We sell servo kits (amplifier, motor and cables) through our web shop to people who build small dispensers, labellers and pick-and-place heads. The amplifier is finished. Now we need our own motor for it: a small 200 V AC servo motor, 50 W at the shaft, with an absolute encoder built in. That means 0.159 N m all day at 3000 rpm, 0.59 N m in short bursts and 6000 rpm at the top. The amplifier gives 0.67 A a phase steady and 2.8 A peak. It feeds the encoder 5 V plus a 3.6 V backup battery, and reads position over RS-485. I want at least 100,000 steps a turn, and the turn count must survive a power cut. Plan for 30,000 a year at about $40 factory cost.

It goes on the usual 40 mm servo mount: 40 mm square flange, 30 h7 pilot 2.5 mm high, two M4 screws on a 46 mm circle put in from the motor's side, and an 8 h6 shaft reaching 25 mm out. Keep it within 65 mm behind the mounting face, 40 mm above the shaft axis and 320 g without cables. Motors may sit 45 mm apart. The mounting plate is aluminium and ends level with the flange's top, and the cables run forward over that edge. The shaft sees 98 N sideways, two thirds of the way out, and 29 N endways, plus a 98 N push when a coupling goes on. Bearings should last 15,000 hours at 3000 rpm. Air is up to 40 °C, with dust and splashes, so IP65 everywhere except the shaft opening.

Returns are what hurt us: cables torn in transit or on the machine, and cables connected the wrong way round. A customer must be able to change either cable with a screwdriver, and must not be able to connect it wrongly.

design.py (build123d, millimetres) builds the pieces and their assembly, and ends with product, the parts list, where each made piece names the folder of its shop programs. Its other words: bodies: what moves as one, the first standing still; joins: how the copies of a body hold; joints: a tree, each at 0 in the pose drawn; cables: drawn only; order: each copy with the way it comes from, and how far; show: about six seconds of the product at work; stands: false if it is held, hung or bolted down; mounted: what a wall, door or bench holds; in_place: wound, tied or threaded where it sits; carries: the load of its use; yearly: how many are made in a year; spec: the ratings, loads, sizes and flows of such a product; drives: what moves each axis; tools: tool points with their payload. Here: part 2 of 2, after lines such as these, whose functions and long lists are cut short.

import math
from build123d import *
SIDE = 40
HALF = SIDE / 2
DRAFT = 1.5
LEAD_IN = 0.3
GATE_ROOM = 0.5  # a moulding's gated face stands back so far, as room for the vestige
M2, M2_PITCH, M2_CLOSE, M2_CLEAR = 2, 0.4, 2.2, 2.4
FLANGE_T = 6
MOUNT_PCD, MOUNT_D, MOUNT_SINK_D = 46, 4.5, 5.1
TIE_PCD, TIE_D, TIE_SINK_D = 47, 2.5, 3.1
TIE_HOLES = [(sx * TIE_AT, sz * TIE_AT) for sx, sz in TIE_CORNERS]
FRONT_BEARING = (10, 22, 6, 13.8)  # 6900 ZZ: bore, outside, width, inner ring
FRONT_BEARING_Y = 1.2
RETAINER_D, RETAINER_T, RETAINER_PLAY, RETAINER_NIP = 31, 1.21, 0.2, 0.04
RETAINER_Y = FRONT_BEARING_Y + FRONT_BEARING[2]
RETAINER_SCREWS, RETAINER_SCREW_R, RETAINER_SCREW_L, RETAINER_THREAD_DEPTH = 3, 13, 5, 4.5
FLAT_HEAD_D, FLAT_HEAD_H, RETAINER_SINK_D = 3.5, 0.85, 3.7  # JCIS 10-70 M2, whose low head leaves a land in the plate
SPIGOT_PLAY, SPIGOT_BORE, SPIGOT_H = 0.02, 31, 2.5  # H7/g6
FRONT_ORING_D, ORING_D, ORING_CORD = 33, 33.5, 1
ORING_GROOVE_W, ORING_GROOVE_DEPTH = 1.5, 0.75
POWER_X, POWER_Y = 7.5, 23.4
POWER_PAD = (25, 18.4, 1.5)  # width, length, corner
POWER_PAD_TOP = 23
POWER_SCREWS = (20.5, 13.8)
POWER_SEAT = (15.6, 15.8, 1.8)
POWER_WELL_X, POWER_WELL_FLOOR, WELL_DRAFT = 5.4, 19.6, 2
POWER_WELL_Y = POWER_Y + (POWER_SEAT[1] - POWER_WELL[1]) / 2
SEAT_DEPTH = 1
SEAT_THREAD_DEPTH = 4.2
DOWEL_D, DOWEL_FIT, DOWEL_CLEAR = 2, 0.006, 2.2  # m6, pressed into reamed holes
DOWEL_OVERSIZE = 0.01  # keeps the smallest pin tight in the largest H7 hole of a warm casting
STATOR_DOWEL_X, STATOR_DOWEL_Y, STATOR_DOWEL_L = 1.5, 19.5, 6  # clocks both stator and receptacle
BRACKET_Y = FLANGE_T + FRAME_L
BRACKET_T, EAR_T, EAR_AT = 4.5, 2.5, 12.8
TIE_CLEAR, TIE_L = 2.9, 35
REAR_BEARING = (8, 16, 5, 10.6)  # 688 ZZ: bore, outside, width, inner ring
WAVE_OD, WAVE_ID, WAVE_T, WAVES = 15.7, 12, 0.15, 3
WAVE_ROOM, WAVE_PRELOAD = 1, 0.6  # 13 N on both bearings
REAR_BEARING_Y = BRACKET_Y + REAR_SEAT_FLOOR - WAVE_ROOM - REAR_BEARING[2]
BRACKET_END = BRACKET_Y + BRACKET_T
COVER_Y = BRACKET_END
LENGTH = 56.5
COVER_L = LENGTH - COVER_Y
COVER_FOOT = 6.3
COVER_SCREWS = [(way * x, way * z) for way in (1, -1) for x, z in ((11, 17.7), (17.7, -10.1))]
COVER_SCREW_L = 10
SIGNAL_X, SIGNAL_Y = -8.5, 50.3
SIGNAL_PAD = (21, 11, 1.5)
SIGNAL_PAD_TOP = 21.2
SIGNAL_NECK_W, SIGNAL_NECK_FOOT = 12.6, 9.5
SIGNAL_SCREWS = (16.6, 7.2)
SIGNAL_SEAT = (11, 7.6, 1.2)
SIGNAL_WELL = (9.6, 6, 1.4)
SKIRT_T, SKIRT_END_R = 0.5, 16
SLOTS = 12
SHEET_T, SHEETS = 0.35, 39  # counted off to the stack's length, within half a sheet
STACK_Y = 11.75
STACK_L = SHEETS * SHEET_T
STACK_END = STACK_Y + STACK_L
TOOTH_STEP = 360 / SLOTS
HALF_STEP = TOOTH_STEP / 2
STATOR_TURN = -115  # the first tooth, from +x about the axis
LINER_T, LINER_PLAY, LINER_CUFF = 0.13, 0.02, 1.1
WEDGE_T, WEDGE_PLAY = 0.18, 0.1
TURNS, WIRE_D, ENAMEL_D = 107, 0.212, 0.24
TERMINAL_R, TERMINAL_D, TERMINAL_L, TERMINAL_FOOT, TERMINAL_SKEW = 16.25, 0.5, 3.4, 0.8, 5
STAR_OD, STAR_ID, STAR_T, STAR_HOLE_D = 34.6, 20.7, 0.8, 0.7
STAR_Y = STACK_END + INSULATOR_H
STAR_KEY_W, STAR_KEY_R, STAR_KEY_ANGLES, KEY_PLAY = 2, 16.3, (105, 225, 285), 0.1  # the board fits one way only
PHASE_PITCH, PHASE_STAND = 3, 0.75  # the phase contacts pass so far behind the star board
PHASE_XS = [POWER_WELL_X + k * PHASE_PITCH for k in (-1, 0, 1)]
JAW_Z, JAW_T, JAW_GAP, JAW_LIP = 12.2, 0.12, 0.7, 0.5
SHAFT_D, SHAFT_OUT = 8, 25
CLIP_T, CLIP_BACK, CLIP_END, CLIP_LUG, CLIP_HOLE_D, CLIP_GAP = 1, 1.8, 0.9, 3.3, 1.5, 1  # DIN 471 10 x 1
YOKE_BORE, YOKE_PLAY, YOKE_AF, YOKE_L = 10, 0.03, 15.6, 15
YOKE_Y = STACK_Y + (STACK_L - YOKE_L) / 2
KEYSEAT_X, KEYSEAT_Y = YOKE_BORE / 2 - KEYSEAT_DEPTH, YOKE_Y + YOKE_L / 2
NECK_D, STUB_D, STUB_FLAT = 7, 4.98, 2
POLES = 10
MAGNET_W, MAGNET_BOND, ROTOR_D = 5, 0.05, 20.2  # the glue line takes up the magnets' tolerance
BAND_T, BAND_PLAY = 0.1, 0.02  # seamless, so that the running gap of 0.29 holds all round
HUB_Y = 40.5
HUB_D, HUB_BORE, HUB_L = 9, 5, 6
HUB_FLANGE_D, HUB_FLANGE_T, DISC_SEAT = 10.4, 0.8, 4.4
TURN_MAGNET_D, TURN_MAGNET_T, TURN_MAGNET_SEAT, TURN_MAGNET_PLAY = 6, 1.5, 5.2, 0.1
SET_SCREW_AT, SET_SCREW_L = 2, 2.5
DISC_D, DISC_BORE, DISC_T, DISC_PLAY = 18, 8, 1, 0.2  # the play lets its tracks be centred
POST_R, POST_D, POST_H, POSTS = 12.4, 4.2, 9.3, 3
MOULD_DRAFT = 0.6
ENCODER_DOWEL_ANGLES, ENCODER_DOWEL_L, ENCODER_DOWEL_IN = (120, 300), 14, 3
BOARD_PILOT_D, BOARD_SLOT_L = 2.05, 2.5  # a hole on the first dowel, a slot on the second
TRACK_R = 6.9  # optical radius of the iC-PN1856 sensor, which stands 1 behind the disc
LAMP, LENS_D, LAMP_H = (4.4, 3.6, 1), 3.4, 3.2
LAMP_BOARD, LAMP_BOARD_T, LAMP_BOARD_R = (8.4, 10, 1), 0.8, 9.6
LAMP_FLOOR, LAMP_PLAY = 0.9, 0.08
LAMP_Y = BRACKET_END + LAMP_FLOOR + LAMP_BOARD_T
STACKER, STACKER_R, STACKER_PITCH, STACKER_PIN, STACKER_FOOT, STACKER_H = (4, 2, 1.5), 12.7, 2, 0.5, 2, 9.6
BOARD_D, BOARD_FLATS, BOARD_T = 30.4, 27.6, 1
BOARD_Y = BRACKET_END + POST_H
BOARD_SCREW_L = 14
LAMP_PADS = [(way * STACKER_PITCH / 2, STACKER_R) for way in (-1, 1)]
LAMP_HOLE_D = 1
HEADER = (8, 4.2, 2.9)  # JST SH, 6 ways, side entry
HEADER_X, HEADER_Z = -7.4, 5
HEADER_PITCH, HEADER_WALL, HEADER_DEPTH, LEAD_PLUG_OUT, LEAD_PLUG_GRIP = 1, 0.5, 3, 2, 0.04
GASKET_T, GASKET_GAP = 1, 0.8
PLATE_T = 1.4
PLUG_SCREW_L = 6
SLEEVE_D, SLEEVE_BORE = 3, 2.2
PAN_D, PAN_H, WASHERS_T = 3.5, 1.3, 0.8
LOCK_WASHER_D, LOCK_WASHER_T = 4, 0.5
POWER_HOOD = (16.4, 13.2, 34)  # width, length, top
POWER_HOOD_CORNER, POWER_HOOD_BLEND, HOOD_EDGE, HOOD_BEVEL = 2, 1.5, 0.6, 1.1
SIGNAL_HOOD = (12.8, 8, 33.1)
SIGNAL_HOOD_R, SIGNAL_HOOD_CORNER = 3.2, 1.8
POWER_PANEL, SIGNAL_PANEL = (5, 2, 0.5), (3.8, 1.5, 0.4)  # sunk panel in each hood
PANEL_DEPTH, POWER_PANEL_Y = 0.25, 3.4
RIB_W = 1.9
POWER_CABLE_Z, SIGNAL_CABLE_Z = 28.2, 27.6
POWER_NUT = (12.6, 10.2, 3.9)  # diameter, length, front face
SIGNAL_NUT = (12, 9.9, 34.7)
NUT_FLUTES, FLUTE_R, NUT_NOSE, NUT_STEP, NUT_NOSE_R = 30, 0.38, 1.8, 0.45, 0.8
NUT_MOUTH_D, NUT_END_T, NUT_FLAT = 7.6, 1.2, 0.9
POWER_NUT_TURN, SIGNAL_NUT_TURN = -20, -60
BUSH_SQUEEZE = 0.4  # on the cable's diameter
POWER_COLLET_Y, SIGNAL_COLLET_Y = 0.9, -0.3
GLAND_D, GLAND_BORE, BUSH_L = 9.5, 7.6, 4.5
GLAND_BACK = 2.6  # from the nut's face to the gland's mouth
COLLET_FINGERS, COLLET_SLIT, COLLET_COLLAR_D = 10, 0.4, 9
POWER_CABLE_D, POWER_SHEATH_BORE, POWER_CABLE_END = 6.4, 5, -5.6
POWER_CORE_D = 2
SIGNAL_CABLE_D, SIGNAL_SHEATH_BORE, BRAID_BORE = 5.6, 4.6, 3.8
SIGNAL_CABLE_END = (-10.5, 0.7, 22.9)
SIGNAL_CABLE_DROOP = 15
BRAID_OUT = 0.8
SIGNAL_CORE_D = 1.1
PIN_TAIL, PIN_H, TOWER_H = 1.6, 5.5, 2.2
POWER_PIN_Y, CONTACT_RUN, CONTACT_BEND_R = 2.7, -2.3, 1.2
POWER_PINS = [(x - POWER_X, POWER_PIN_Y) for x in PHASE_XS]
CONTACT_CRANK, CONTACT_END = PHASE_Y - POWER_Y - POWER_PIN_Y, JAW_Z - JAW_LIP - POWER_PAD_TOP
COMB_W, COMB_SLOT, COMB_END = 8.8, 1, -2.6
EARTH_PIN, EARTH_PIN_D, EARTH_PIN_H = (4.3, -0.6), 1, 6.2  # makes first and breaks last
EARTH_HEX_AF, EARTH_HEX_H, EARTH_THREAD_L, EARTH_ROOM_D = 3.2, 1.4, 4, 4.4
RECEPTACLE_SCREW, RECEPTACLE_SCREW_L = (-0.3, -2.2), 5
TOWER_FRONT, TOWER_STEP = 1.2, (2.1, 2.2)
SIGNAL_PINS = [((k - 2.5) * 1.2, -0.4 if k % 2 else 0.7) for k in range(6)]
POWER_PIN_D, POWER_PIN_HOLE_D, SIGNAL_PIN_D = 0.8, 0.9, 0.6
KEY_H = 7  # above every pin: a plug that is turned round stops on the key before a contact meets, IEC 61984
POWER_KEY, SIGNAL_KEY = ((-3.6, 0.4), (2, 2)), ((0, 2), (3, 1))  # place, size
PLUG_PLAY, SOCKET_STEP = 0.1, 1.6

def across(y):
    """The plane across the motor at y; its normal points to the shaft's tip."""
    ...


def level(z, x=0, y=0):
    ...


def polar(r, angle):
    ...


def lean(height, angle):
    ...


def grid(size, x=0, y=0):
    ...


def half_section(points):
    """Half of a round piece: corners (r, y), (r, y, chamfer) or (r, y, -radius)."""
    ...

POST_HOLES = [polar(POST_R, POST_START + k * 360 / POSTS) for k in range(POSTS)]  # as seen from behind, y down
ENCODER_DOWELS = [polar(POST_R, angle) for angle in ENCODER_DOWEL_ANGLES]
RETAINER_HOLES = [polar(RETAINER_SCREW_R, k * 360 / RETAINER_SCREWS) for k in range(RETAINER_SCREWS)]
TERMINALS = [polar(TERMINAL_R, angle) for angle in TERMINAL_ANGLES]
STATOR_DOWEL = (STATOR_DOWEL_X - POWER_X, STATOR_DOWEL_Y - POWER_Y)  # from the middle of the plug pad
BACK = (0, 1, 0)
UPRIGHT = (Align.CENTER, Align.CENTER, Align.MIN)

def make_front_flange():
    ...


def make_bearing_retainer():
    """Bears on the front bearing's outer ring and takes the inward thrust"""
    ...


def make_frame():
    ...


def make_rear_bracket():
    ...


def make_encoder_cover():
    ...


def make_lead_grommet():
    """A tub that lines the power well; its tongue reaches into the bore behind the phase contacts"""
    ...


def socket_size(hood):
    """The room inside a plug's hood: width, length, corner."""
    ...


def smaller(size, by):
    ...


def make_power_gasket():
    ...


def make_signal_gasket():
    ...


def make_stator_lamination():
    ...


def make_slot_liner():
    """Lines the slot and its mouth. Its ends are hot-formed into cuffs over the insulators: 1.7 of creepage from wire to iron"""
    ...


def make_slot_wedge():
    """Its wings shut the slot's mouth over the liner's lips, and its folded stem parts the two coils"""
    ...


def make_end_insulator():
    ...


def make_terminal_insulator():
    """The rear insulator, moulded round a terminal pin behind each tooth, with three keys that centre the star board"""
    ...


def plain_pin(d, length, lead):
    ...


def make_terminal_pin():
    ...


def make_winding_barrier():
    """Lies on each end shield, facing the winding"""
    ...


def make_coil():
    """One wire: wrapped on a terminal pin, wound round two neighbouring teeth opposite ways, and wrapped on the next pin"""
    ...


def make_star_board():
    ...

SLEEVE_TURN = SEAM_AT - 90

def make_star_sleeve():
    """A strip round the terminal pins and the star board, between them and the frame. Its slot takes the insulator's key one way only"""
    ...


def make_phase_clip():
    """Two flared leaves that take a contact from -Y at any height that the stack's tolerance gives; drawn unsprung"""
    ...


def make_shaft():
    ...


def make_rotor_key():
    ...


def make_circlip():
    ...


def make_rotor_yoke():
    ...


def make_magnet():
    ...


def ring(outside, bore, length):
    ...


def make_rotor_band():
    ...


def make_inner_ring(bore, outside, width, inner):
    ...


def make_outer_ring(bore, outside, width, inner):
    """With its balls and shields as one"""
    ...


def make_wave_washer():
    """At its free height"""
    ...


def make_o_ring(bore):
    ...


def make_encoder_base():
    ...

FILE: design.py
def make_lamp_board():
    with BuildPart() as board:
        with BuildSketch(level(0, 0, LAMP_BOARD_R)):
            RectangleRounded(*LAMP_BOARD)
        extrude(amount=LAMP_BOARD_T)
    return board.part


def make_lamp():
    """A leadless LED with a domed lens on its base"""
    with BuildPart() as lamp:
        Cylinder(LENS_D / 2, LAMP_H, align=UPRIGHT)
        fillet(lamp.edges().sort_by(Axis.Z)[-1], 0.45 * LENS_D)
        Box(*LAMP, align=UPRIGHT)
    return lamp.part


def make_lamp_pin():
    """Rises from its foot on the lamp board through the encoder board"""
    with BuildPart() as pin:
        Box(STACKER_PIN, STACKER_PIN, STACKER_H, align=UPRIGHT)
        chamfer(pin.edges().group_by(Axis.Z)[-1], STACKER_PIN / 3)
        Box(STACKER_FOOT, STACKER_PIN, STACKER_PIN, align=(Align.MIN, Align.CENTER, Align.MIN))
    return pin.part


def make_lamp_header():
    """The insulator of those two pins"""
    with BuildPart() as header:
        with BuildSketch(level(STACKER_PIN)):
            Rectangle(*STACKER[:2])
            with GridLocations(STACKER_PITCH, 0, 2, 1):
                Rectangle(STACKER_PIN, STACKER_PIN, mode=Mode.SUBTRACT)
        extrude(amount=STACKER[2])
    return header.part


def make_disc_hub():
    spigot_r, cup_r, under = (DISC_BORE - DISC_PLAY) / 2, (TURN_MAGNET_D + TURN_MAGNET_PLAY) / 2, DISC_SEAT - HUB_FLANGE_T
    with BuildPart() as hub:
        revolve(Plane.XZ * half_section([
            (HUB_BORE / 2, 0, LEAD_IN), (HUB_D / 2, 0, LEAD_IN), (HUB_D / 2, under), (HUB_FLANGE_D / 2, under), (HUB_FLANGE_D / 2, DISC_SEAT),
            (spigot_r, DISC_SEAT), (spigot_r, HUB_L, LEAD_IN), (cup_r, HUB_L), (cup_r, TURN_MAGNET_SEAT),
            (HUB_BORE / 2, TURN_MAGNET_SEAT)]), Axis.Z)
        with BuildSketch(Plane.YZ):
            with Locations((0, SET_SCREW_AT)):
                Circle(M2 / 2)
        extrude(amount=HUB_D, mode=Mode.SUBTRACT)
    return hub.part


def make_turn_magnet():
    return plain_pin(TURN_MAGNET_D, TURN_MAGNET_T, 0.2)


def make_code_disc():
    with BuildPart() as disc:
        add(ring(DISC_D, DISC_BORE, DISC_T))
        chamfer(disc.edges().filter_by(GeomType.CIRCLE), 0.15)
    return disc.part


def make_encoder_board():
    with BuildPart() as board:
        with BuildSketch():
            Circle(BOARD_D / 2)
            Rectangle(BOARD_FLATS, SIDE, mode=Mode.INTERSECT)
            with Locations(POST_HOLES):
                Circle(M2_CLOSE / 2, mode=Mode.SUBTRACT)
            with Locations(LAMP_PADS):
                Circle(LAMP_HOLE_D / 2, mode=Mode.SUBTRACT)
            with Locations(ENCODER_DOWELS[0]):
                Circle(BOARD_PILOT_D / 2, mode=Mode.SUBTRACT)
            with Locations(ENCODER_DOWELS[1]):
                SlotOverall(BOARD_SLOT_L, BOARD_PILOT_D, rotation=ENCODER_DOWEL_ANGLES[1], mode=Mode.SUBTRACT)
        extrude(amount=BOARD_T)
    return board.part


def make_header():
    """Its mouth lies at y = 0 and looks to -Y"""
    width, length, height = HEADER
    with BuildPart() as header:
        Box(width, length, height, align=(Align.CENTER, Align.MIN, Align.CENTER))
        Box(width - 2 * HEADER_WALL, 2 * HEADER_DEPTH, height - 2 * HEADER_WALL, mode=Mode.SUBTRACT)
        with Locations((HEADER_PITCH, 0, HEADER_WALL / 2)):
            Box(HEADER_PITCH, 2 * HEADER_DEPTH, height - 2 * HEADER_WALL, mode=Mode.SUBTRACT)
    return header.part


def make_lead_plug():
    width, length, height = HEADER
    inward = (Align.CENTER, Align.MIN, Align.CENTER)
    with BuildPart() as plug:
        Box(width, LEAD_PLUG_OUT, height - HEADER_WALL, align=(Align.CENTER, Align.MAX, Align.CENTER))
        Box(width - 2 * HEADER_WALL + LEAD_PLUG_GRIP, HEADER_DEPTH, height - 2 * HEADER_WALL, align=inward)
        with Locations((HEADER_PITCH, 0, HEADER_WALL / 2)):
            Box(HEADER_PITCH, HEADER_DEPTH, height - 2 * HEADER_WALL, align=inward)
    return plug.part


# Connectors: each has its origin in the middle of the pad that it stands on


def plug_shell(hood_body, pad, screws, hood, height, cable_z, mouth_y, panel, panel_y):
    """An angled plug: screw plate, hood, and a threaded gland that looks forward."""
    with BuildPart() as plug:
        with BuildSketch(level(GASKET_GAP)):
            RectangleRounded(*pad)
        extrude(amount=PLATE_T)
        fillet(plug.edges().group_by(Axis.Z)[-1], LEAD_IN)
        with Locations(grid(screws)):
            Hole(SLEEVE_D / 2)
        add(hood_body)
        with BuildSketch(across(0)):
            with Locations((0, cable_z)):
                Circle(GLAND_D / 2)
        extrude(amount=-mouth_y)
        with BuildSketch(across(0)):
            with Locations((0, cable_z)):
                Rectangle(RIB_W, height - cable_z, align=(Align.CENTER, Align.MIN))
        extrude(amount=pad[1] / 2)
        with BuildSketch(level(height, 0, panel_y)):
            RectangleRounded(*panel)
        extrude(amount=-PANEL_DEPTH, mode=Mode.SUBTRACT)
        # room for the socket and the cable
        with BuildSketch():
            RectangleRounded(*socket_size(hood))
        extrude(amount=cable_z + GLAND_BORE / 2 + LEAD_IN, mode=Mode.SUBTRACT)
        with BuildSketch(across(0)):
            with Locations((0, cable_z)):
                Circle(GLAND_BORE / 2)
        extrude(amount=-mouth_y, mode=Mode.SUBTRACT)
    return plug.part


def make_power_plug():
    width, length, top = POWER_HOOD
    height = top - POWER_PAD_TOP
    with BuildPart() as hood:
        with BuildSketch(level(GASKET_GAP)) as plan:
            Rectangle(width, length)
            chamfer(plan.vertices().group_by(Axis.Y)[0], POWER_HOOD_CORNER)
            fillet([v for v in plan.vertices() if v.Y < 0], POWER_HOOD_BLEND)
        extrude(amount=height - GASKET_GAP)
        chamfer(hood.edges().group_by(Axis.Z)[-1], HOOD_EDGE)
        # a wider bevel along each side
        with BuildSketch(across(0)):
            with Locations((-width / 2, height), (width / 2, height)):
                RegularPolygon(HOOD_BEVEL, 4)
        extrude(amount=length, both=True, mode=Mode.SUBTRACT)
    return plug_shell(hood.part, POWER_PAD, POWER_SCREWS, POWER_HOOD, height, POWER_CABLE_Z - POWER_PAD_TOP,
                      POWER_NUT[2] + GLAND_BACK - POWER_Y, POWER_PANEL, POWER_PANEL_Y)


def make_signal_plug():
    width, length, top = SIGNAL_HOOD
    height = top - SIGNAL_PAD_TOP
    with BuildPart() as hood:
        with BuildSketch(across(0)) as front:
            with Locations((0, GASKET_GAP)):
                Rectangle(width, height - GASKET_GAP, align=(Align.CENTER, Align.MIN))
            fillet(front.vertices().group_by(Axis.Y)[-1], SIGNAL_HOOD_R)
        extrude(amount=length / 2, both=True)
        with BuildSketch():
            RectangleRounded(width, length, SIGNAL_HOOD_CORNER)
        extrude(amount=height, mode=Mode.INTERSECT)
    return plug_shell(hood.part, SIGNAL_PAD, SIGNAL_SCREWS, SIGNAL_HOOD, height, SIGNAL_CABLE_Z - SIGNAL_PAD_TOP,
                      SIGNAL_NUT[2] + GLAND_BACK - SIGNAL_Y, SIGNAL_PANEL, 0)


def make_plug_sleeve():
    """Takes a plug screw's force down to the pad, and so sets the gasket's squeeze"""
    return ring(SLEEVE_D, SLEEVE_BORE, GASKET_GAP + PLATE_T)


def make_gland_nut(d, length):
    r = d / 2
    with BuildPart() as nut:
        revolve(half_section([
            (NUT_MOUTH_D / 2, 0), (r - NUT_STEP, 0, -NUT_NOSE_R), (r - NUT_STEP, NUT_NOSE - NUT_STEP), (r, NUT_NOSE), (r, length, LEAD_IN),
            (GLAND_D / 2, length), (GLAND_D / 2, NUT_END_T), (NUT_MOUTH_D / 2, NUT_END_T)]), Axis.Y)
        with BuildSketch(across(0)):
            with PolarLocations(r, NUT_FLUTES, 180 / NUT_FLUTES):
                Circle(FLUTE_R)
        extrude(amount=-length, mode=Mode.SUBTRACT)
        # spanner flats on the nose
        with BuildSketch(across(0)):
            with Locations((0, -r), (0, r)):
                Rectangle(d, 2 * NUT_FLAT)
        extrude(amount=-NUT_NOSE, mode=Mode.SUBTRACT)
    return nut.part


def make_collet(cable_d, start):
    """The gland's slit grip, which the nut presses onto the cable; its fingers begin `start` behind the nut's face."""
    with BuildPart() as collet:
        revolve(half_section([(cable_d / 2, start), (NUT_MOUTH_D / 2 - LEAD_IN, start), (NUT_MOUTH_D / 2, NUT_END_T),
                              (COLLET_COLLAR_D / 2, NUT_END_T), (COLLET_COLLAR_D / 2, GLAND_BACK), (cable_d / 2, GLAND_BACK)]), Axis.Y)
        with BuildSketch(across(start)):
            with PolarLocations(NUT_MOUTH_D / 2, COLLET_FINGERS, 180 / COLLET_FINGERS):
                Rectangle(GLAND_BACK, COLLET_SLIT)
        extrude(amount=start - NUT_NOSE, mode=Mode.SUBTRACT)
    return collet.part


def plug_key(place, size):
    with BuildPart() as key:
        with BuildSketch(level(0, *place)):
            Rectangle(*size)
        extrude(amount=KEY_H, taper=MOULD_DRAFT)
        chamfer(key.edges().group_by(Axis.Z)[-1], 2 * KEY_PLAY)
    return key.part


def make_power_receptacle():
    with BuildPart() as receptacle:
        # tower round the phase pins; the screw's head and the earth pin stand before it
        with BuildSketch():
            RectangleRounded(*smaller(socket_size(POWER_HOOD), PLUG_PLAY))
            with Locations((-HALF / 2, TOWER_FRONT), TOWER_STEP):
                Rectangle(HALF, HALF, align=(Align.MIN, Align.MAX), mode=Mode.SUBTRACT)
        extrude(amount=TOWER_H)
        chamfer(receptacle.edges().group_by(Axis.Z)[-1], LEAD_IN)
        add(plug_key(*POWER_KEY))
        # flange; its gated edge stands clear of the seat's wall
        width, length, corner = smaller(POWER_SEAT, PLUG_PLAY)
        with BuildSketch():
            with Locations((-GATE_ROOM / 2, 0)):
                RectangleRounded(width - GATE_ROOM, length, corner)
            for place, d in ((EARTH_PIN, EARTH_ROOM_D), (RECEPTACLE_SCREW, M2_CLEAR), (STATOR_DOWEL, DOWEL_CLEAR)):
                with Locations(place):
                    Circle(d / 2, mode=Mode.SUBTRACT)
        extrude(amount=-SEAT_DEPTH)
        with Locations(POWER_PINS):
            Hole(POWER_PIN_HOLE_D / 2)
        # comb that the cranks of the contacts stop in
        comb = (POWER_WELL_X - POWER_X, POWER_PIN_Y + CONTACT_CRANK / 2)
        with BuildSketch(level(-SEAT_DEPTH, *comb)):
            Rectangle(COMB_W, CONTACT_CRANK - 2 * CONTACT_BEND_R)
        extrude(amount=COMB_END + SEAT_DEPTH)
        with BuildSketch(level(CONTACT_RUN + POWER_PIN_D / 2, *comb)):
            with GridLocations(PHASE_PITCH, 0, len(POWER_PINS), 1):
                Rectangle(COMB_SLOT, CONTACT_CRANK)
        extrude(amount=COMB_END, mode=Mode.SUBTRACT)
    return receptacle.part


def make_power_contact():
    """The plug's pin above, and below a long springy leg that enters its clip on the star board"""
    with BuildPart() as contact:
        with BuildLine(Plane.YZ):
            FilletPolyline((0, PIN_H), (0, CONTACT_RUN), (CONTACT_CRANK, CONTACT_RUN), (CONTACT_CRANK, CONTACT_END), radius=CONTACT_BEND_R)
        with BuildSketch(level(PIN_H)):
            Circle(POWER_PIN_D / 2)
        sweep()
        ends = contact.edges().sort_by(Axis.Z)
        chamfer([ends[0], ends[-1]], POWER_PIN_D / 4)
    return contact.part


def make_earth_pin():
    """The plug's earth contact, screwed straight into the frame"""
    tip = EARTH_PIN_H + SEAT_DEPTH - LOCK_WASHER_T
    with BuildPart() as pin:
        revolve(Plane.XZ * half_section([(0, -EARTH_THREAD_L), (M2 / 2, -EARTH_THREAD_L, LEAD_IN), (M2 / 2, 0), (EARTH_PIN_D / 2, 0),
                                         (EARTH_PIN_D / 2, tip, EARTH_PIN_D / 4), (0, tip)]), Axis.Z)
        with BuildSketch():
            RegularPolygon(EARTH_HEX_AF / 2, 6, major_radius=False)
        extrude(amount=EARTH_HEX_H)
    return pin.part


def make_signal_receptacle():
    """With a skirt that lines the cover's lead well"""
    with BuildPart() as receptacle:
        for inset, mode in ((PLUG_PLAY, Mode.ADD), (PLUG_PLAY + SKIRT_T, Mode.SUBTRACT)):
            with BuildSketch(level(-SEAT_DEPTH)):
                RectangleRounded(*smaller(SIGNAL_WELL, inset))
            extrude(amount=SIGNAL_NECK_FOOT + SEAT_DEPTH - SIGNAL_PAD_TOP, taper=2 * DRAFT, mode=mode)
        with Locations((-SIGNAL_X, 0, -SIGNAL_PAD_TOP)):
            Cylinder(SKIRT_END_R, COVER_L, rotation=(90, 0, 0), mode=Mode.SUBTRACT)
        with BuildSketch():
            RectangleRounded(*smaller(SIGNAL_SEAT, PLUG_PLAY))
        extrude(amount=-SEAT_DEPTH)
        with BuildSketch():
            RectangleRounded(*smaller(socket_size(SIGNAL_HOOD), PLUG_PLAY))
        extrude(amount=TOWER_H)
        chamfer(receptacle.edges().group_by(Axis.Z)[-1], LEAD_IN)
        with Locations(SIGNAL_PINS):
            Hole(SIGNAL_PIN_D / 2)
        add(plug_key(*SIGNAL_KEY))
    return receptacle.part


def make_pin(d):
    with BuildPart() as pin:
        with BuildSketch(level(-SEAT_DEPTH - PIN_TAIL)):
            Circle(d / 2)
        extrude(amount=SEAT_DEPTH + PIN_TAIL + PIN_H)
        chamfer(pin.edges().sort_by(Axis.Z)[-1], d / 4)
    return pin.part


def make_socket(hood, pins, key, cable_z):
    """The plug's contact block; the cores are crimped into the face of its upper step"""
    size = socket_size(hood)
    with BuildPart() as socket:
        with BuildSketch(level(TOWER_H)):
            RectangleRounded(*size)
        extrude(amount=cable_z + GLAND_BORE / 2 + LEAD_IN - TOWER_H)
        with Locations((0, -SOCKET_STEP, cable_z - POWER_SHEATH_BORE / 2)):
            Box(size[0], size[1], GLAND_D, align=(Align.CENTER, Align.MAX, Align.MIN), mode=Mode.SUBTRACT)
        with BuildSketch(level(TOWER_H)):
            for places, d in pins:
                with Locations(places):
                    Circle(d / 2)
            with Locations(key[0]):
                Rectangle(*(side + 2 * KEY_PLAY for side in key[1]))
        extrude(amount=KEY_H - TOWER_H + LEAD_IN, mode=Mode.SUBTRACT)
    return socket.part


def make_power_socket():
    return make_socket(POWER_HOOD, [(POWER_PINS, POWER_PIN_D), ([EARTH_PIN], EARTH_PIN_D)], POWER_KEY, POWER_CABLE_Z - POWER_PAD_TOP)


def make_signal_socket():
    return make_socket(SIGNAL_HOOD, [(SIGNAL_PINS, SIGNAL_PIN_D)], SIGNAL_KEY, SIGNAL_CABLE_Z - SIGNAL_PAD_TOP)


POWER_SHEATH_END = POWER_Y - POWER_HOOD[1] / 2
SIGNAL_SHEATH_END = SIGNAL_Y - SIGNAL_HOOD[1] / 2


def make_power_cable():
    return ring(POWER_CABLE_D, POWER_SHEATH_BORE, POWER_SHEATH_END - POWER_CABLE_END)


def signal_cable_path(beyond=0):
    """Straight through the gland, then drooping onto the flange."""
    gland = Vector(SIGNAL_X, SIGNAL_NUT[2] - 1, SIGNAL_CABLE_Z)
    end = Vector(SIGNAL_CABLE_END)
    heading = Vector((end.X - gland.X) / (gland.Y - end.Y), -1, -lean(1, SIGNAL_CABLE_DROOP)).normalized()
    with BuildLine() as path:
        Line((SIGNAL_X, SIGNAL_SHEATH_END, SIGNAL_CABLE_Z), gland)
        Spline(gland, end, tangents=((0, -1, 0), heading))
        if beyond:
            Line(end, end + heading * beyond)
    return path.wire()


def signal_layer(outside, bore, beyond=0):
    path = signal_cable_path(beyond)
    with BuildPart() as layer:
        with BuildSketch(across(SIGNAL_SHEATH_END)):
            with Locations((SIGNAL_X, SIGNAL_CABLE_Z)):
                Circle(outside / 2)
                Circle(bore / 2, mode=Mode.SUBTRACT)
        sweep(path=path)
    return layer.part


def make_signal_cable():
    return signal_layer(SIGNAL_CABLE_D, SIGNAL_SHEATH_BORE)


def make_braid():
    return signal_layer(SIGNAL_SHEATH_BORE - 0.04, BRAID_BORE, BRAID_OUT)


# Fasteners


def make_earth_washer():
    return ring(LOCK_WASHER_D, M2_CLOSE, LOCK_WASHER_T)


def make_dowel(length):
    """Oversize, in the form of ISO 2338"""
    return plain_pin(DOWEL_D + DOWEL_OVERSIZE + DOWEL_FIT, length, 0.2)


def make_retainer_screw():
    """Countersunk M2 with a cross recess"""
    r = FLAT_HEAD_D / 2
    with BuildPart() as screw:
        revolve(Plane.XZ * half_section([(0, 0), (r, 0), (r, r - M2 / 2 - FLAT_HEAD_H), (M2 / 2, -FLAT_HEAD_H),
                                         (M2 / 2, -RETAINER_SCREW_L, 0.24), (0, -RETAINER_SCREW_L)]), Axis.Z)
        for turn in (0, 90):
            with BuildSketch():
                Rectangle(2.1, 0.55, rotation=turn)
            extrude(amount=-0.6, taper=20, mode=Mode.SUBTRACT)
    return screw.part


def make_pan_screw(length, plain_washer=False):
    """M2 with a cross recess and a captive spring washer; those of the plugs have a plain washer too."""
    washers, r = WASHERS_T if plain_washer else LOCK_WASHER_T, PAN_D / 2
    with BuildPart() as screw:
        with BuildSketch(level(washers)):
            Circle(r)
        extrude(amount=PAN_H)
        fillet(screw.edges().sort_by(Axis.Z)[-1], PAN_H / 2)
        for turn in (0, 90):
            with BuildSketch(level(washers + PAN_H)):
                Rectangle(2.1, 0.55, rotation=turn)
            extrude(amount=-1, taper=8, mode=Mode.SUBTRACT)
        revolve(Plane.XZ * half_section([(0, washers), (M2 / 2, washers), (M2 / 2, washers - length, 0.24), (0, washers - length)]), Axis.Z)
        if plain_washer:
            revolve(Plane.XZ * half_section([(0, 0), (r + 0.1, 0), (r + 0.1, 0.3), (r - 0.3, 0.3), (r, washers - 0.25), (r - 0.3, washers),
                                             (0, washers)]), Axis.Z)
        else:
            Cylinder(LOCK_WASHER_D / 2, washers, align=UPRIGHT)
    return screw.part


def make_tie_bolt():
    """ISO 4762 M2.5"""
    with BuildPart() as bolt:
        revolve(Plane.XZ * half_section([(0, 2.5), (2.25, 2.5, 0.2), (2.25, 0), (TIE_D / 2, 0), (TIE_D / 2, -TIE_L, 0.3), (0, -TIE_L)]), Axis.Z)
        with BuildSketch(level(2.5)):
            RegularPolygon(1, 6, major_radius=False)
        extrude(amount=-1.4, mode=Mode.SUBTRACT)
    return bolt.part


def make_set_screw():
    """ISO 4026 M2"""
    with BuildPart() as screw:
        revolve(Plane.XZ * half_section([(0, 0), (M2 / 2, 0), (M2 / 2, -SET_SCREW_L, 0.24), (0, -SET_SCREW_L)]), Axis.Z)
        with BuildSketch():
            RegularPolygon(0.45, 6, major_radius=False)
        extrude(amount=-1.2, mode=Mode.SUBTRACT)
    return screw.part


# Places


def at(y, x=0, z=0):
    return Location((x, y, HALF + z))


def along(y, turn=0, x=0, z=0):
    """For a piece built along Z: its Z points backward from y."""
    return Location((x, y, HALF + z), (-90, 0, turn))


if __name__ == "__main__":
    lamination, liner, wedge, coil = make_stator_lamination(), make_slot_liner(), make_slot_wedge(), make_coil()
    terminal, clip, barrier = make_terminal_pin(), make_phase_clip(), make_winding_barrier()
    retainer_screw, encoder_dowel = make_retainer_screw(), make_dowel(ENCODER_DOWEL_L)
    magnet, o_ring, tie_bolt, sleeve = make_magnet(), make_o_ring(ORING_D), make_tie_bolt(), make_plug_sleeve()
    board_screw, cover_screw = make_pan_screw(BOARD_SCREW_L), make_pan_screw(COVER_SCREW_L)
    plug_screw = make_pan_screw(PLUG_SCREW_L, plain_washer=True)
    power_pin, signal_pin, lamp_pin = make_power_contact(), make_pin(SIGNAL_PIN_D), make_lamp_pin()
    power, signal = at(POWER_Y, POWER_X, POWER_PAD_TOP), at(SIGNAL_Y, SIGNAL_X, SIGNAL_PAD_TOP)
    header = along(BOARD_Y + BOARD_T + HEADER[2] / 2, 0, HEADER_X, HEADER_Z)
    squeeze = Location((0, 0, (GASKET_GAP - GASKET_T) / 2))
    teeth = [STATOR_TURN + k * TOOTH_STEP for k in range(SLOTS)]
    plug_screws = [pad * Location((x, y, GASKET_GAP + PLATE_T)) for pad, size in ((power, POWER_SCREWS), (signal, SIGNAL_SCREWS)) for x, y in grid(size)]

    assembly = Compound(children=[
        at(0) * make_front_flange(),  # Front flange-1
        along(RETAINER_Y) * make_bearing_retainer(),  # Bearing retainer-1
        *[along(RETAINER_Y + RETAINER_T, 0, x, z) * retainer_screw for x, z in RETAINER_HOLES],  # Retainer screw
        at(FLANGE_T) * make_frame(),  # Frame-1
        at(BRACKET_Y) * make_rear_bracket(),  # Rear bracket-1
        at(COVER_Y) * make_encoder_cover(),  # Encoder cover-1
        along(FLANGE_T + ORING_GROOVE_W / 2) * make_o_ring(FRONT_ORING_D),  # Front O-ring-1
        *[along(y) * o_ring for y in (BRACKET_Y - ORING_GROOVE_W / 2, BRACKET_END - ORING_GROOVE_DEPTH / 2)],  # O-ring
        *[along(BRACKET_Y + EAR_T, 0, x, z) * tie_bolt for x, z in TIE_HOLES],  # Tie bolt
        *[along(COVER_Y + COVER_FOOT, 0, x, z) * cover_screw for x, z in COVER_SCREWS],  # Cover screw

        *[along(STACK_Y + k * SHEET_T, STATOR_TURN) * lamination for k in range(SHEETS)],  # Stator lamination
        *[along(STACK_Y + STACK_L / 2, a + HALF_STEP) * liner for a in teeth],  # Slot liner
        *[along(STACK_Y + STACK_L / 2, a + HALF_STEP) * wedge for a in teeth],  # Slot wedge
        along(STACK_Y, STATOR_TURN) * Rotation(180, 0, 0) * make_end_insulator(),  # End insulator-1
        along(STACK_END, STATOR_TURN) * make_terminal_insulator(),  # Terminal insulator-1
        *[along(STACK_END + TERMINAL_FOOT, STATOR_TURN) * Location(p) * terminal for p in TERMINALS],  # Terminal pin
        *[along(STACK_Y + STACK_L / 2, a) * coil for a in teeth[::2]],  # Stator coil
        along(STAR_Y, STATOR_TURN) * make_star_board(),  # Star board-1
        *[along(STAR_Y + STAR_T, 0, x, JAW_Z) * clip for x in PHASE_XS],  # Phase clip
        along(STACK_END, SLEEVE_TURN) * make_star_sleeve(),  # Star sleeve-1
        *[along(y) * barrier for y in (FLANGE_T + SPIGOT_H, BRACKET_Y - SPIGOT_H - LINER_T)],  # Winding barrier

        at(0) * make_shaft(),  # Shaft-1
        at(KEYSEAT_Y, KEYSEAT_X) * make_rotor_key(),  # Rotor key-1
        along(YOKE_Y) * make_rotor_yoke(),  # Rotor yoke-1
        *[along(YOKE_Y, k * 360 / POLES) * magnet for k in range(POLES)],  # Rotor magnet
        along(YOKE_Y) * make_rotor_band(),  # Rotor band-1
        along(FRONT_BEARING_Y) * make_inner_ring(*FRONT_BEARING),  # Front bearing inner-1
        along(FRONT_BEARING_Y) * make_outer_ring(*FRONT_BEARING),  # Front bearing outer-1
        along(FRONT_BEARING_Y - CLIP_T) * make_circlip(),  # Circlip-1
        along(REAR_BEARING_Y) * make_inner_ring(*REAR_BEARING),  # Rear bearing inner-1
        along(REAR_BEARING_Y) * make_outer_ring(*REAR_BEARING),  # Rear bearing outer-1
        along(REAR_BEARING_Y + REAR_BEARING[2] - WAVE_PRELOAD / 2) * make_wave_washer(),  # Wave washer-1

        along(BRACKET_END) * make_encoder_base(),  # Encoder base-1
        *[along(BRACKET_END - ENCODER_DOWEL_IN, 0, x, -y) * encoder_dowel for x, y in ENCODER_DOWELS],  # Encoder dowel
        along(BRACKET_END + LAMP_FLOOR) * make_lamp_board(),  # Lamp board-1
        along(LAMP_Y, 0, 0, -TRACK_R) * make_lamp(),  # LED-1
        along(LAMP_Y, 0, 0, -STACKER_R) * make_lamp_header(),  # Pin header-1
        *[along(LAMP_Y, turn, x, -y) * lamp_pin for (x, y), turn in zip(LAMP_PADS, (180, 0))],  # Lamp pin
        along(HUB_Y) * make_disc_hub(),  # Disc hub-1
        at(HUB_Y + SET_SCREW_AT, STUB_FLAT + SET_SCREW_L) * Rotation(0, 90, 0) * make_set_screw(),  # Set screw-1
        along(HUB_Y + DISC_SEAT) * make_code_disc(),  # Code disc-1
        along(HUB_Y + TURN_MAGNET_SEAT) * make_turn_magnet(),  # Turn magnet-1
        along(BOARD_Y) * make_encoder_board(),  # Encoder board-1
        *[along(BOARD_Y + BOARD_T, 0, x, -y) * board_screw for x, y in POST_HOLES],  # Board screw
        header * make_header(),  # Header-1
        header * make_lead_plug(),  # Lead plug-1

        at(POWER_WELL_Y) * make_lead_grommet(),  # Lead grommet-1
        power * Location((*STATOR_DOWEL, -STATOR_DOWEL_L)) * make_dowel(STATOR_DOWEL_L),  # Frame dowel-1
        power * Location((*EARTH_PIN, -SEAT_DEPTH)) * make_earth_washer(),  # Earth washer-1
        power * Location((*EARTH_PIN, LOCK_WASHER_T - SEAT_DEPTH)) * make_earth_pin(),  # Earth pin-1
        power * make_power_receptacle(),  # Power receptacle-1
        power * Location(RECEPTACLE_SCREW) * make_pan_screw(RECEPTACLE_SCREW_L),  # Receptacle screw-1
        *[power * Location(p) * power_pin for p in POWER_PINS],  # Power contact
        power * squeeze * make_power_gasket(),  # Power gasket-1
        power * make_power_plug(),  # Power plug-1
        *[power * Location(p) * sleeve for p in grid(POWER_SCREWS)],  # Power sleeve
        power * make_power_socket(),  # Power socket-1
        along(POWER_NUT[2] + GLAND_BACK, 0, POWER_X, POWER_CABLE_Z) * ring(GLAND_BORE, POWER_CABLE_D - BUSH_SQUEEZE, BUSH_L),  # Power gland seal-1
        at(POWER_NUT[2], POWER_X, POWER_CABLE_Z) * make_collet(POWER_CABLE_D, POWER_COLLET_Y),  # Power gland collet-1
        at(POWER_NUT[2], POWER_X, POWER_CABLE_Z) * Rotation(0, POWER_NUT_TURN, 0) * make_gland_nut(*POWER_NUT[:2]),  # Power gland nut-1
        along(POWER_CABLE_END, 0, POWER_X, POWER_CABLE_Z) * make_power_cable(),  # Power cable-1

        signal * make_signal_receptacle(),  # Signal receptacle-1
        *[signal * Location(p) * signal_pin for p in SIGNAL_PINS],  # Signal contact
        signal * squeeze * make_signal_gasket(),  # Signal gasket-1
        signal * make_signal_plug(),  # Signal plug-1
        *[signal * Location(p) * sleeve for p in grid(SIGNAL_SCREWS)],  # Signal sleeve

        signal * make_signal_socket(),  # Signal socket-1
        along(SIGNAL_NUT[2] + GLAND_BACK, 0, SIGNAL_X, SIGNAL_CABLE_Z) * ring(GLAND_BORE, SIGNAL_CABLE_D - BUSH_SQUEEZE, BUSH_L),  # Signal gland seal-1
        at(SIGNAL_NUT[2], SIGNAL_X, SIGNAL_CABLE_Z) * make_collet(SIGNAL_CABLE_D, SIGNAL_COLLET_Y),  # Signal gland collet-1
        at(SIGNAL_NUT[2], SIGNAL_X, SIGNAL_CABLE_Z) * Rotation(0, SIGNAL_NUT_TURN, 0) * make_gland_nut(*SIGNAL_NUT[:2]),  # Signal gland nut-1
        at(0) * make_signal_cable(),  # Signal cable-1
        at(0) * make_braid(),  # Cable braid-1
        *[place * plug_screw for place in plug_screws],  # Plug screw
    ])


def copies(name, count):
    return [f"{name}-{k + 1}" for k in range(count)]


def put(names, way, travel):
    return {"put": [names] if isinstance(names, str) else names, "from": way, "travel": travel}


def wire(d, colour, *points):
    """A lead through points (x, y, height above the axis), each with its direction."""
    return {"d": d, "finish": f"{colour} plastic", "through": [["stator", [x, y, HALF + z], list(way)] for (x, y, z), way in points]}


FRONT, UP, DOWN, LEFT, RIGHT = (0, -1, 0), (0, 0, 1), (0, 0, -1), (-1, 0, 0), (1, 0, 0)
SIGNAL_COLOURS = ["red", "black", "brown", "blue", "pink", "white"]  # 5 V, 0 V, data +, data -, battery +, battery -
SIGNAL_LEAD_D = 0.6
LOOP_X, LOOP_Y, LOOP_Z = -2.4, 53.4, -2


def power_core(colour, angle):
    x, z = polar((POWER_SHEATH_BORE - POWER_CORE_D) / 2 - 0.05, angle)
    return wire(POWER_CORE_D, colour, *(((POWER_X + x, y, POWER_CABLE_Z + z), BACK) for y in (POWER_CABLE_END - BRAID_OUT, POWER_Y - SOCKET_STEP)))


def signal_core(k):
    path = signal_cable_path(BRAID_OUT)
    x, z = polar(SIGNAL_CORE_D + 0.05, 60 * k + 210)
    aside = Vector(x, 0, z)
    return wire(SIGNAL_CORE_D, SIGNAL_COLOURS[k], (Vector(SIGNAL_X, SIGNAL_Y - SOCKET_STEP, SIGNAL_CABLE_Z) + aside, FRONT),
                *((path @ (n / 8) + aside, path % (n / 8)) for n in range(2, 9)))


def signal_lead(k):
    """Its loop behind the board lets the cover be drawn off far enough to reach the plug."""
    pin_x, pin_y = SIGNAL_X + SIGNAL_PINS[k][0], SIGNAL_Y + SIGNAL_PINS[k][1]
    x, y, z = HEADER_X + (k - 2.5) * HEADER_PITCH, BOARD_Y + BOARD_T + HEADER[2] / 2, HEADER_Z + LEAD_PLUG_OUT
    r, between = LOOP_X - x, (y + LOOP_Y) / 2
    return wire(SIGNAL_LEAD_D, SIGNAL_COLOURS[k], ((pin_x, pin_y, SIGNAL_PAD_TOP - SEAT_DEPTH - PIN_TAIL), DOWN),
                (((pin_x + x) / 2, between, BOARD_FLATS / 2), DOWN), ((x, LOOP_Y, z), DOWN), ((x, LOOP_Y, LOOP_Z), DOWN),
                ((LOOP_X, LOOP_Y, LOOP_Z - r), RIGHT), ((LOOP_X + r, LOOP_Y, LOOP_Z), UP), ((LOOP_X + r, between, z), UP),
                ((LOOP_X, y + 1.2 * SIGNAL_LEAD_D, z + r), LEFT), ((x, y, z), DOWN))


def m2_thread(male, start, length):
    return {"male": male, "d": M2, "pitch": M2_PITCH, "from": list(start), "to": [*start[:2], start[2] - length]}


def made(folder, material, finish, **more):
    return {"folder": folder, "material": material, "finish": finish, **more}


def bought(name, material, finish, **more):
    return {"bought": name, "material": material, "finish": finish, **more}


def washer_screw(length, finish, kind="JIS B 1188", washers=LOCK_WASHER_T):
    return bought(f"{kind} cross pan head screw M2x{length} with captive lock washer", "steel", finish,
                  threads=[m2_thread(True, (0, 0, 0), length - washers)])


def plug_parts(kind):
    return [f"{kind} {part}-1" for part in ("plug", "socket", "gland seal", "gland collet", "gland nut")] + copies(f"{kind} sleeve", 4)


POWER_PLUG = "angled servo motor plug with cable gland, 4 contacts, 200 V 3 A"
SIGNAL_PLUG = "angled servo encoder plug with cable gland, 6 contacts"
SIGNAL_RECEPTACLE = "servo signal receptacle, 6 pins"
PIN_HEADER = "surface-mount board-stacking pin header, 2 ways, 2 mm pitch"
DOWEL_PIN = f"oversize ground dowel pin {DOWEL_D + DOWEL_OVERSIZE:g} m6"
SIGNAL_CABLE = f"screened cable, 3 pairs of 0.2 mm2, {SIGNAL_CABLE_D} mm"
LAMINATIONS, LINERS, WEDGES = copies("Stator lamination", SHEETS), copies("Slot liner", SLOTS), copies("Slot wedge", SLOTS)
COILS, TERMINAL_PINS = copies("Stator coil", SLOTS // 2), copies("Terminal pin", SLOTS)
CLIPS, CONTACTS = copies("Phase clip", len(PHASE_XS)), copies("Power contact", len(PHASE_XS))
MAGNETS, DOWELS = copies("Rotor magnet", POLES), copies("Encoder dowel", len(ENCODER_DOWELS))
LAMP_PINS = copies("Lamp pin", len(LAMP_PADS))

product = {
    "name": "AC servo motor, 40 mm flange, 50 W",
    "yearly": 30000,
    "pieces": {
        "Front flange": made("front_flange", "aluminium A380", "aluminium"),
        "Frame": made("frame", "aluminium A380", "black paint", threads=[
            m2_thread(False, (POWER_X + EARTH_PIN[0], POWER_Y - FLANGE_T + EARTH_PIN[1], POWER_PAD_TOP - SEAT_DEPTH), SEAT_THREAD_DEPTH)]),
        "Rear bracket": made("rear_bracket", "aluminium A380", "aluminium"),
        "Encoder cover": made("encoder_cover", "aluminium A380", "black paint"),
        "Power gasket": made("power_gasket", "rubber NBR", "black rubber"),
        "Signal gasket": made("signal_gasket", "rubber NBR", "black rubber"),
        "Bearing retainer": made("bearing_retainer", "steel DC01", "zinc steel"),
        "Stator lamination": made("stator_lamination", "electrical steel M270-35A", "steel"),  # EN 10106, insulated on both faces as sold
        "Terminal insulator": made("terminal_insulator", "PBT-GF30 V0", "white plastic"),
        "Star sleeve": made("star_sleeve", "card", "#e6dcc0 plastic"),  # aramid paper
        "End insulator": made("end_insulator", "PBT-GF30 V0", "white plastic"),
        "Winding barrier": made("winding_barrier", "card", "#e6dcc0 plastic"),  # aramid paper
        "Lead grommet": made("lead_grommet", "PA6 V0", "white plastic"),
        "Star board": made("star_board", "FR4", "green plastic"),
        "Shaft": made("shaft", "steel C45", "steel"),
        "Rotor yoke": made("rotor_yoke", "sintered steel", "steel"),
        "Encoder base": made("encoder_base", "PPS-GF40", "dark grey plastic"),
        "Disc hub": made("disc_hub", "aluminium 6061-T6", "aluminium"),
        "Encoder board": made("encoder_board", "FR4", "green plastic"),
        "Lamp board": made("lamp_board", "FR4", "green plastic"),
        "Power receptacle": made("power_receptacle", "PBT-GF30 V0", "black plastic"),
        "Power contact": made("power_contact", "phosphor bronze", "gold"),
        "Earth pin": made("earth_pin", "brass C260", "tin", threads=[m2_thread(True, (0, 0, 0), EARTH_THREAD_L)]),
        "Slot liner": bought(f"formed slot liner, aramid paper {LINER_T} mm", "card", "#e6dcc0 plastic", flexible=True),
        "Slot wedge": bought(f"folded slot closure and phase separator, aramid paper {WEDGE_T} mm", "card", "#e6dcc0 plastic"),
        # The wire is bought, and wound in layers in the works; each pair of coils is drawn as one solid
        "Stator coil": bought(f"enamelled copper wire {WIRE_D} mm, class H, 2 x {TURNS} turns", "copper", "copper", grams=2.9),
        "Terminal pin": bought(f"tinned bobbin terminal pin {TERMINAL_D} x {TERMINAL_L}", "phosphor bronze", "tin"),
        "Phase clip": bought(f"surface-mount side-entry contact clip for a {POWER_PIN_D} mm pin", "phosphor bronze", "gold", flexible=True),
        "Rotor band": bought(f"seamless stainless tube {ROTOR_D + BAND_PLAY:g} bore x {BAND_T} wall x {YOKE_L}", "stainless steel 316", "steel"),
        "Rotor magnet": bought("NdFeB segment magnet N48SH, 15 x 5 x 2.25", "NdFeB", "nickel", grams=1.2),  # north and south out in turn
        "Rotor key": bought("parallel key DIN 6885 A 2x2x10", "steel", "steel"),
        "Circlip": bought("circlip DIN 471 10x1", "spring steel", "blackened steel", flexible=True),
        "Front bearing inner": {"bought": "BEARING 6900"},
        "Front bearing outer": {"bought": "BEARING 6900"},  # each outer ring is drawn with its balls and shields
        "Rear bearing inner": {"bought": "BEARING 688"},
        "Rear bearing outer": {"bought": "BEARING 688"},
        "Wave washer": bought(f"wave washer {WAVE_OD} x {WAVE_ID} x {WAVE_T} for a 16 mm bearing", "spring steel", "blackened steel", flexible=True),
        "Front O-ring": {"bought": f"ORING {FRONT_ORING_D}x{ORING_CORD}"},
        "O-ring": {"bought": f"ORING {ORING_D}x{ORING_CORD}"},
        "Tie bolt": {"bought": f"ISO4762 M2.5x{TIE_L}", "finish": "blackened steel"},
        "Cover screw": washer_screw(COVER_SCREW_L, "blackened steel"),
        "Board screw": washer_screw(BOARD_SCREW_L, "zinc steel"),
        "Receptacle screw": washer_screw(RECEPTACLE_SCREW_L, "zinc steel"),
        "Retainer screw": bought(f"JCIS 10-70 cross countersunk screw M2x{RETAINER_SCREW_L}, low head {FLAT_HEAD_D}", "steel", "zinc steel",
                                 threads=[m2_thread(True, (0, 0, -FLAT_HEAD_H), RETAINER_SCREW_L - FLAT_HEAD_H)]),
        "Frame dowel": bought(f"{DOWEL_PIN} x {STATOR_DOWEL_L}", "steel", "steel"),
        "Encoder dowel": bought(f"{DOWEL_PIN} x {ENCODER_DOWEL_L}", "steel", "steel"),
        "Set screw": {"bought": f"ISO4026 M2x{SET_SCREW_L}"},
        "Plug screw": washer_screw(PLUG_SCREW_L, "blackened steel", "connector maker's", WASHERS_T),
        "Earth washer": bought("serrated safety washer M2", "spring steel", "zinc steel"),
        "LED": bought("leadless surface-mount infrared LED 850 nm with collimating lens, 50 mA", "plastic", "clear", grams=0.05),
        "Pin header": bought(PIN_HEADER, "PA6-GF30", "black plastic"),
        "Lamp pin": bought(PIN_HEADER, "brass", "gold"),
        "Turn magnet": bought(f"SmCo disc magnet {TURN_MAGNET_D} x {TURN_MAGNET_T}, magnetised across", "SmCo", "nickel", grams=0.35),
        "Code disc": bought(f"chrome-on-glass code disc {DISC_D} x {DISC_BORE} x {DISC_T}, nonius tracks 256/255/240", "glass", "clear"),
        "Header": bought("JST SH connector, 6 ways", "PA6", "white plastic"),
        "Lead plug": bought("JST SHR-06V keyed plug", "PA6", "white plastic"),
        "Power plug": bought(POWER_PLUG, "PBT-GF30 V0", "black plastic"),
        "Power sleeve": bought(POWER_PLUG, "brass", "nickel"),
        "Power socket": bought(POWER_PLUG, "PBT-GF30 V0", "dark grey plastic"),
        "Power gland seal": bought(POWER_PLUG, "rubber NBR", "black rubber"),
        "Power gland collet": bought(POWER_PLUG, "PA6", "black plastic"),
        "Power gland nut": bought(POWER_PLUG, "PBT-GF30 V0", "black plastic"),
        "Power cable": bought("motor cable 4 x 0.5 mm2, 300 V, 6.4 mm", "PVC", "black rubber", grams=1.5),
        "Signal receptacle": bought(SIGNAL_RECEPTACLE, "PBT-GF30 V0", "black plastic"),
        "Signal contact": bought(SIGNAL_RECEPTACLE, "brass", "gold"),
        "Signal plug": bought(SIGNAL_PLUG, "PBT-GF30 V0", "black plastic"),
        "Signal sleeve": bought(SIGNAL_PLUG, "brass", "nickel"),
        "Signal socket": bought(SIGNAL_PLUG, "PBT-GF30 V0", "dark grey plastic"),
        "Signal gland seal": bought(SIGNAL_PLUG, "rubber NBR", "black rubber"),
        "Signal gland collet": bought(SIGNAL_PLUG, "PA6", "#a9a58f plastic"),
        "Signal gland nut": bought(SIGNAL_PLUG, "PBT-GF30 V0", "black plastic"),
        "Signal cable": bought(SIGNAL_CABLE, "PVC", "black rubber", grams=1.6),
        "Cable braid": bought(SIGNAL_CABLE, "copper", "tin", grams=0.7),
    },
    "bodies": {
        "stator": ["Front flange-1"],
        "rotor": ["Shaft-1", "Rotor key-1", "Rotor yoke-1", *MAGNETS, "Rotor band-1", "Front bearing inner-1", "Circlip-1", "Rear bearing inner-1",
                  "Disc hub-1", "Set screw-1", "Code disc-1", "Turn magnet-1"],
    },
    "joins": [
        *[[a, b, "glue"] for a, b in zip(LAMINATIONS, LAMINATIONS[1:])],  # dots of adhesive, cured with the stack under load
        *[[sheet, "Frame-1", "glue"] for sheet in LAMINATIONS],  # epoxy, cured hot so that the cooling frame grips it
        ["End insulator-1", LAMINATIONS[0], "glue"],
        ["Terminal insulator-1", LAMINATIONS[-1], "glue"],
        *[[liner, "Terminal insulator-1", "glue"] for liner in LINERS],
        *[[liner, COILS[k // 2], "glue"] for k, liner in enumerate(LINERS)],
        *[[wedge, liner, "glue"] for wedge, liner in zip(WEDGES, LINERS)],
        *[[pin, "Terminal insulator-1", "overmould"] for pin in TERMINAL_PINS],
        *[[pin, other, "solder"] for k, pin in enumerate(TERMINAL_PINS) for other in (COILS[k // 2], "Star board-1")],
        *[[clip, "Star board-1", "solder"] for clip in CLIPS],
        ["Star sleeve-1", "Terminal insulator-1", "glue"],
        ["Winding barrier-1", "Front flange-1", "glue"],
        ["Winding barrier-2", "Rear bracket-1", "glue"],
        ["Rotor yoke-1", "Shaft-1", "glue"],  # against the collar; the glue fills the keyway's play too
        *[[magnet, "Rotor yoke-1", "glue"] for magnet in MAGNETS],
        *[["Rotor band-1", magnet, "glue"] for magnet in MAGNETS],
        ["Front bearing inner-1", "Shaft-1", "press"],
        ["Rear bearing inner-1", "Shaft-1", "press"],
        ["Front bearing outer-1", "Front flange-1", "glue"],  # against fretting only: shoulder and retainer take the thrust
        *[[bolt, "Front flange-1", "glue"] for bolt in copies("Tie bolt", 2) + copies("Retainer screw", RETAINER_SCREWS)],  # removable thread locker
        ["Set screw-1", "Disc hub-1", "glue"],  # removable thread locker
        ["Code disc-1", "Disc hub-1", "glue"],
        ["Turn magnet-1", "Disc hub-1", "glue"],
        *[[dowel, "Rear bracket-1", "press"] for dowel in DOWELS],
        ["Lamp board-1", "Encoder base-1", "glue"],
        ["LED-1", "Lamp board-1", "solder"],
        *[[pin, board, "solder"] for pin in LAMP_PINS for board in ("Lamp board-1", "Encoder board-1")],
        ["Header-1", "Encoder board-1", "solder"],
        ["Lead plug-1", "Header-1", "press"],  # its friction lock, which a hand undoes
        ["Frame dowel-1", "Frame-1", "press"],
        *[[contact, "Power receptacle-1", "glue"] for contact in CONTACTS],  # epoxy, which seals them too
        ["Signal receptacle-1", "Encoder cover-1", "glue"],
        # Each gland nut squeezes seal and collet onto the cable
        ["Power gland seal-1", "Power cable-1", "press"],
        ["Signal gland seal-1", "Signal cable-1", "press"],
    ],
    "joints": [{"name": "shaft", "type": "hinge", "on": "stator", "moves": "rotor", "at": [0, 0, HALF], "axis": FRONT}],
    "drives": [{"joint": "shaft", "by": ["Stator coil-1", "Rotor magnet-1"], "rated": 0.159, "peak": 0.59, "speed": 36000, "brake": False}],
    "tools": [{"on": "Shaft-1", "at": [0, -2 * SHAFT_OUT / 3, HALF], "payload_kg": 10}],
    "carries": [{"on": ["Shaft-1"], "newtons": 98}],
    # Rails, all from the servo amplifier in its own cabinet, which also has the stop input:
    #   U, V, W: three phases of a 200 V inverter, never the mains itself, 0.67 A rated, 2.8 A peak;
    #     power cable, plug, three contacts, their clips on the star board, 12 terminal pins, six pairs of coils
    #   earth: green core, plug, earth pin in the frame; flange, bracket and cover are clamped to the frame on bare faces
    #   5 V, up to 0.1 A, and 3.6 V, about 10 uA, from the turn counter's battery;
    #     signal cable, plug, receptacle, six leads, keyed plug, encoder board, and from there by the pin header to the LED
    #   the position returns on the RS-485 pair at 2.5 or 4 Mbit/s
    # The fuse, the I2t cut-out that times the peak current, and the earth of the signal cable's screen are at the amplifier. There is no
    # brake or fan: the heat at the rated torque, 16 W in the hot copper and 2 W in iron and bearings, leaves through the flange into the machine.
    "cables": [
        *[power_core(colour, 45 + 90 * k) for k, colour in enumerate(["red", "black", "green", "white"])],
        *[signal_core(k) for k in range(6)],
        *[signal_lead(k) for k in range(6)],
    ],
    "order": [
        {"put": ["Front flange-1"]},
        put("Front O-ring-1", BACK, 10),
        {"group": "rotor", "steps": [
            {"put": ["Shaft-1"]},
            put("Rotor key-1", RIGHT, 5),
            put("Rotor yoke-1", BACK, 40),
            *[put(magnet, (x, 0, -z), 10) for k, magnet in enumerate(MAGNETS) for x, z in [polar(1, k * 360 / POLES)]],
            put("Rotor band-1", BACK, 40),
            put("Bearing retainer-1", FRONT, 35),
            put(["Front bearing inner-1", "Front bearing outer-1"], FRONT, 35),
            put("Circlip-1", FRONT, 30),
            put(["Rear bearing inner-1", "Rear bearing outer-1"], BACK, 20)]},
        put("@rotor", BACK, 40),
        put(copies("Retainer screw", RETAINER_SCREWS), BACK, 45),
        put("Winding barrier-1", BACK, 45),
        {"group": "wound frame", "steps": [
            {"put": [LAMINATIONS[0]]},
            *[put(sheet, BACK, 5) for sheet in LAMINATIONS[1:]],
            put(LINERS, BACK, 20),
            put("End insulator-1", FRONT, 10),
            {"group": "terminals", "steps": [{"put": ["Terminal insulator-1"]}, put(TERMINAL_PINS, BACK, 5)]},  # they leave the mould as one
            put("@terminals", BACK, 10),  # the liners' cuffs are formed once both insulators are on
            *[{"put": [coil], "in_place": "wound"} for coil in COILS],
            put(WEDGES, FRONT, 25),
            {"group": "star", "steps": [{"put": ["Star board-1"]}, put(CLIPS, BACK, 5)]},
            put("@star", BACK, 10),  # soldered on the open face, then varnished with the clips masked
            put("Star sleeve-1", BACK, 10),
            {"group": "frame", "steps": [{"put": ["Frame-1"]}, put("Frame dowel-1", UP, 10)]},
            put("@frame", FRONT, 35),
            put("Lead grommet-1", UP, 15),
            {"group": "earth", "steps": [{"put": ["Earth pin-1"]}, put("Earth washer-1", DOWN, 6)]},
            put("@earth", UP, 10),
            {"group": "receptacle", "steps": [{"put": ["Power receptacle-1"]}, put(CONTACTS, DOWN, 10)]},
            put("@receptacle", UP, 15),  # its three contacts plug straight into the clips
            put("Receptacle screw-1", UP, 15)]},
        put("@wound frame", BACK, 50),
        {"group": "rear shield", "steps": [
            {"put": ["Rear bracket-1"]}, put(DOWELS, BACK, 10), put("O-ring-1", FRONT, 10), put("Winding barrier-2", FRONT, 10),
            put("Wave washer-1", FRONT, 10)]},
        put("@rear shield", BACK, 25),
        put(copies("Tie bolt", 2), BACK, 45),
        put("Encoder base-1", BACK, 15),
        {"group": "lamp", "steps": [{"put": ["Lamp board-1"]}, put("LED-1", BACK, 5), put(["Pin header-1", *LAMP_PINS], BACK, 5)]},
        put("@lamp", BACK, 15),
        put("Disc hub-1", BACK, 15),
        put("Set screw-1", RIGHT, 25),
        put("Code disc-1", BACK, 10),  # centred on the turning shaft before its glue is cured
        put("Turn magnet-1", BACK, 10),
        {"group": "board", "steps": [{"put": ["Encoder board-1"]}, put("Header-1", BACK, 5)]},
        put("@board", BACK, 10),  # the two dowels put its sensor over the tracks
        put(copies("Board screw", POSTS), BACK, 20),
        put("O-ring-2", BACK, 20),
        {"group": "cover", "steps": [
            {"put": ["Encoder cover-1"]},
            put(["Signal receptacle-1", *copies("Signal contact", len(SIGNAL_PINS))], UP, 10)]},
        put("Lead plug-1", UP, 5),  # it hangs on the receptacle's leads, out of the open cover
        put("@cover", BACK, 20),
        put(copies("Cover screw", 4), BACK, 25),
        # Each plug comes in loose parts, which are threaded on its cable and closed once the cores are crimped
        {"group": "power lead", "steps": [{"put": plug_parts("Power")}, put("Power cable-1", FRONT, 20), put("Power gasket-1", DOWN, 5)]},
        put("@power lead", UP, 15),
        {"group": "signal lead", "steps": [
            {"put": plug_parts("Signal")}, put(["Signal cable-1", "Cable braid-1"], FRONT, 20), put("Signal gasket-1", DOWN, 5)]},
        put("@signal lead", UP, 15),
        put(copies("Plug screw", 8), UP, 20),
    ],
    "show": [
        {"move": {"shaft": 90}, "seconds": 1},
        {"move": {"shaft": -180}, "seconds": 1.2},
        {"move": {"shaft": 1080}, "seconds": 2.5, "steady": True},
        {"move": {"shaft": 0}, "seconds": 1.5},
    ],
    "stands": False,
    "mounted": ["Front flange-1"],
    "spec": {
        "grams": 285,
        "size": [SIDE, SHAFT_OUT + LENGTH, None],
        "volts": 200,
        "watts": 50,  # at the shaft
        "mates": [["Front flange-1", f"PCD {MOUNT_PCD}"]],
        "loads": [{"on": "Shaft-1", "newtons": 98, "way": DOWN, "at": [0, -2 * SHAFT_OUT / 3, HALF]},
                  {"on": "Shaft-1", "newtons": 29, "way": FRONT, "at": [0, -SHAFT_OUT, HALF]},
                  {"on": "Shaft-1", "newtons": 98, "way": BACK, "at": [0, -SHAFT_OUT, HALF]},  # while a coupling is pushed on
                  {"joint": "shaft", "newton_metres": 0.59}],
    },
}
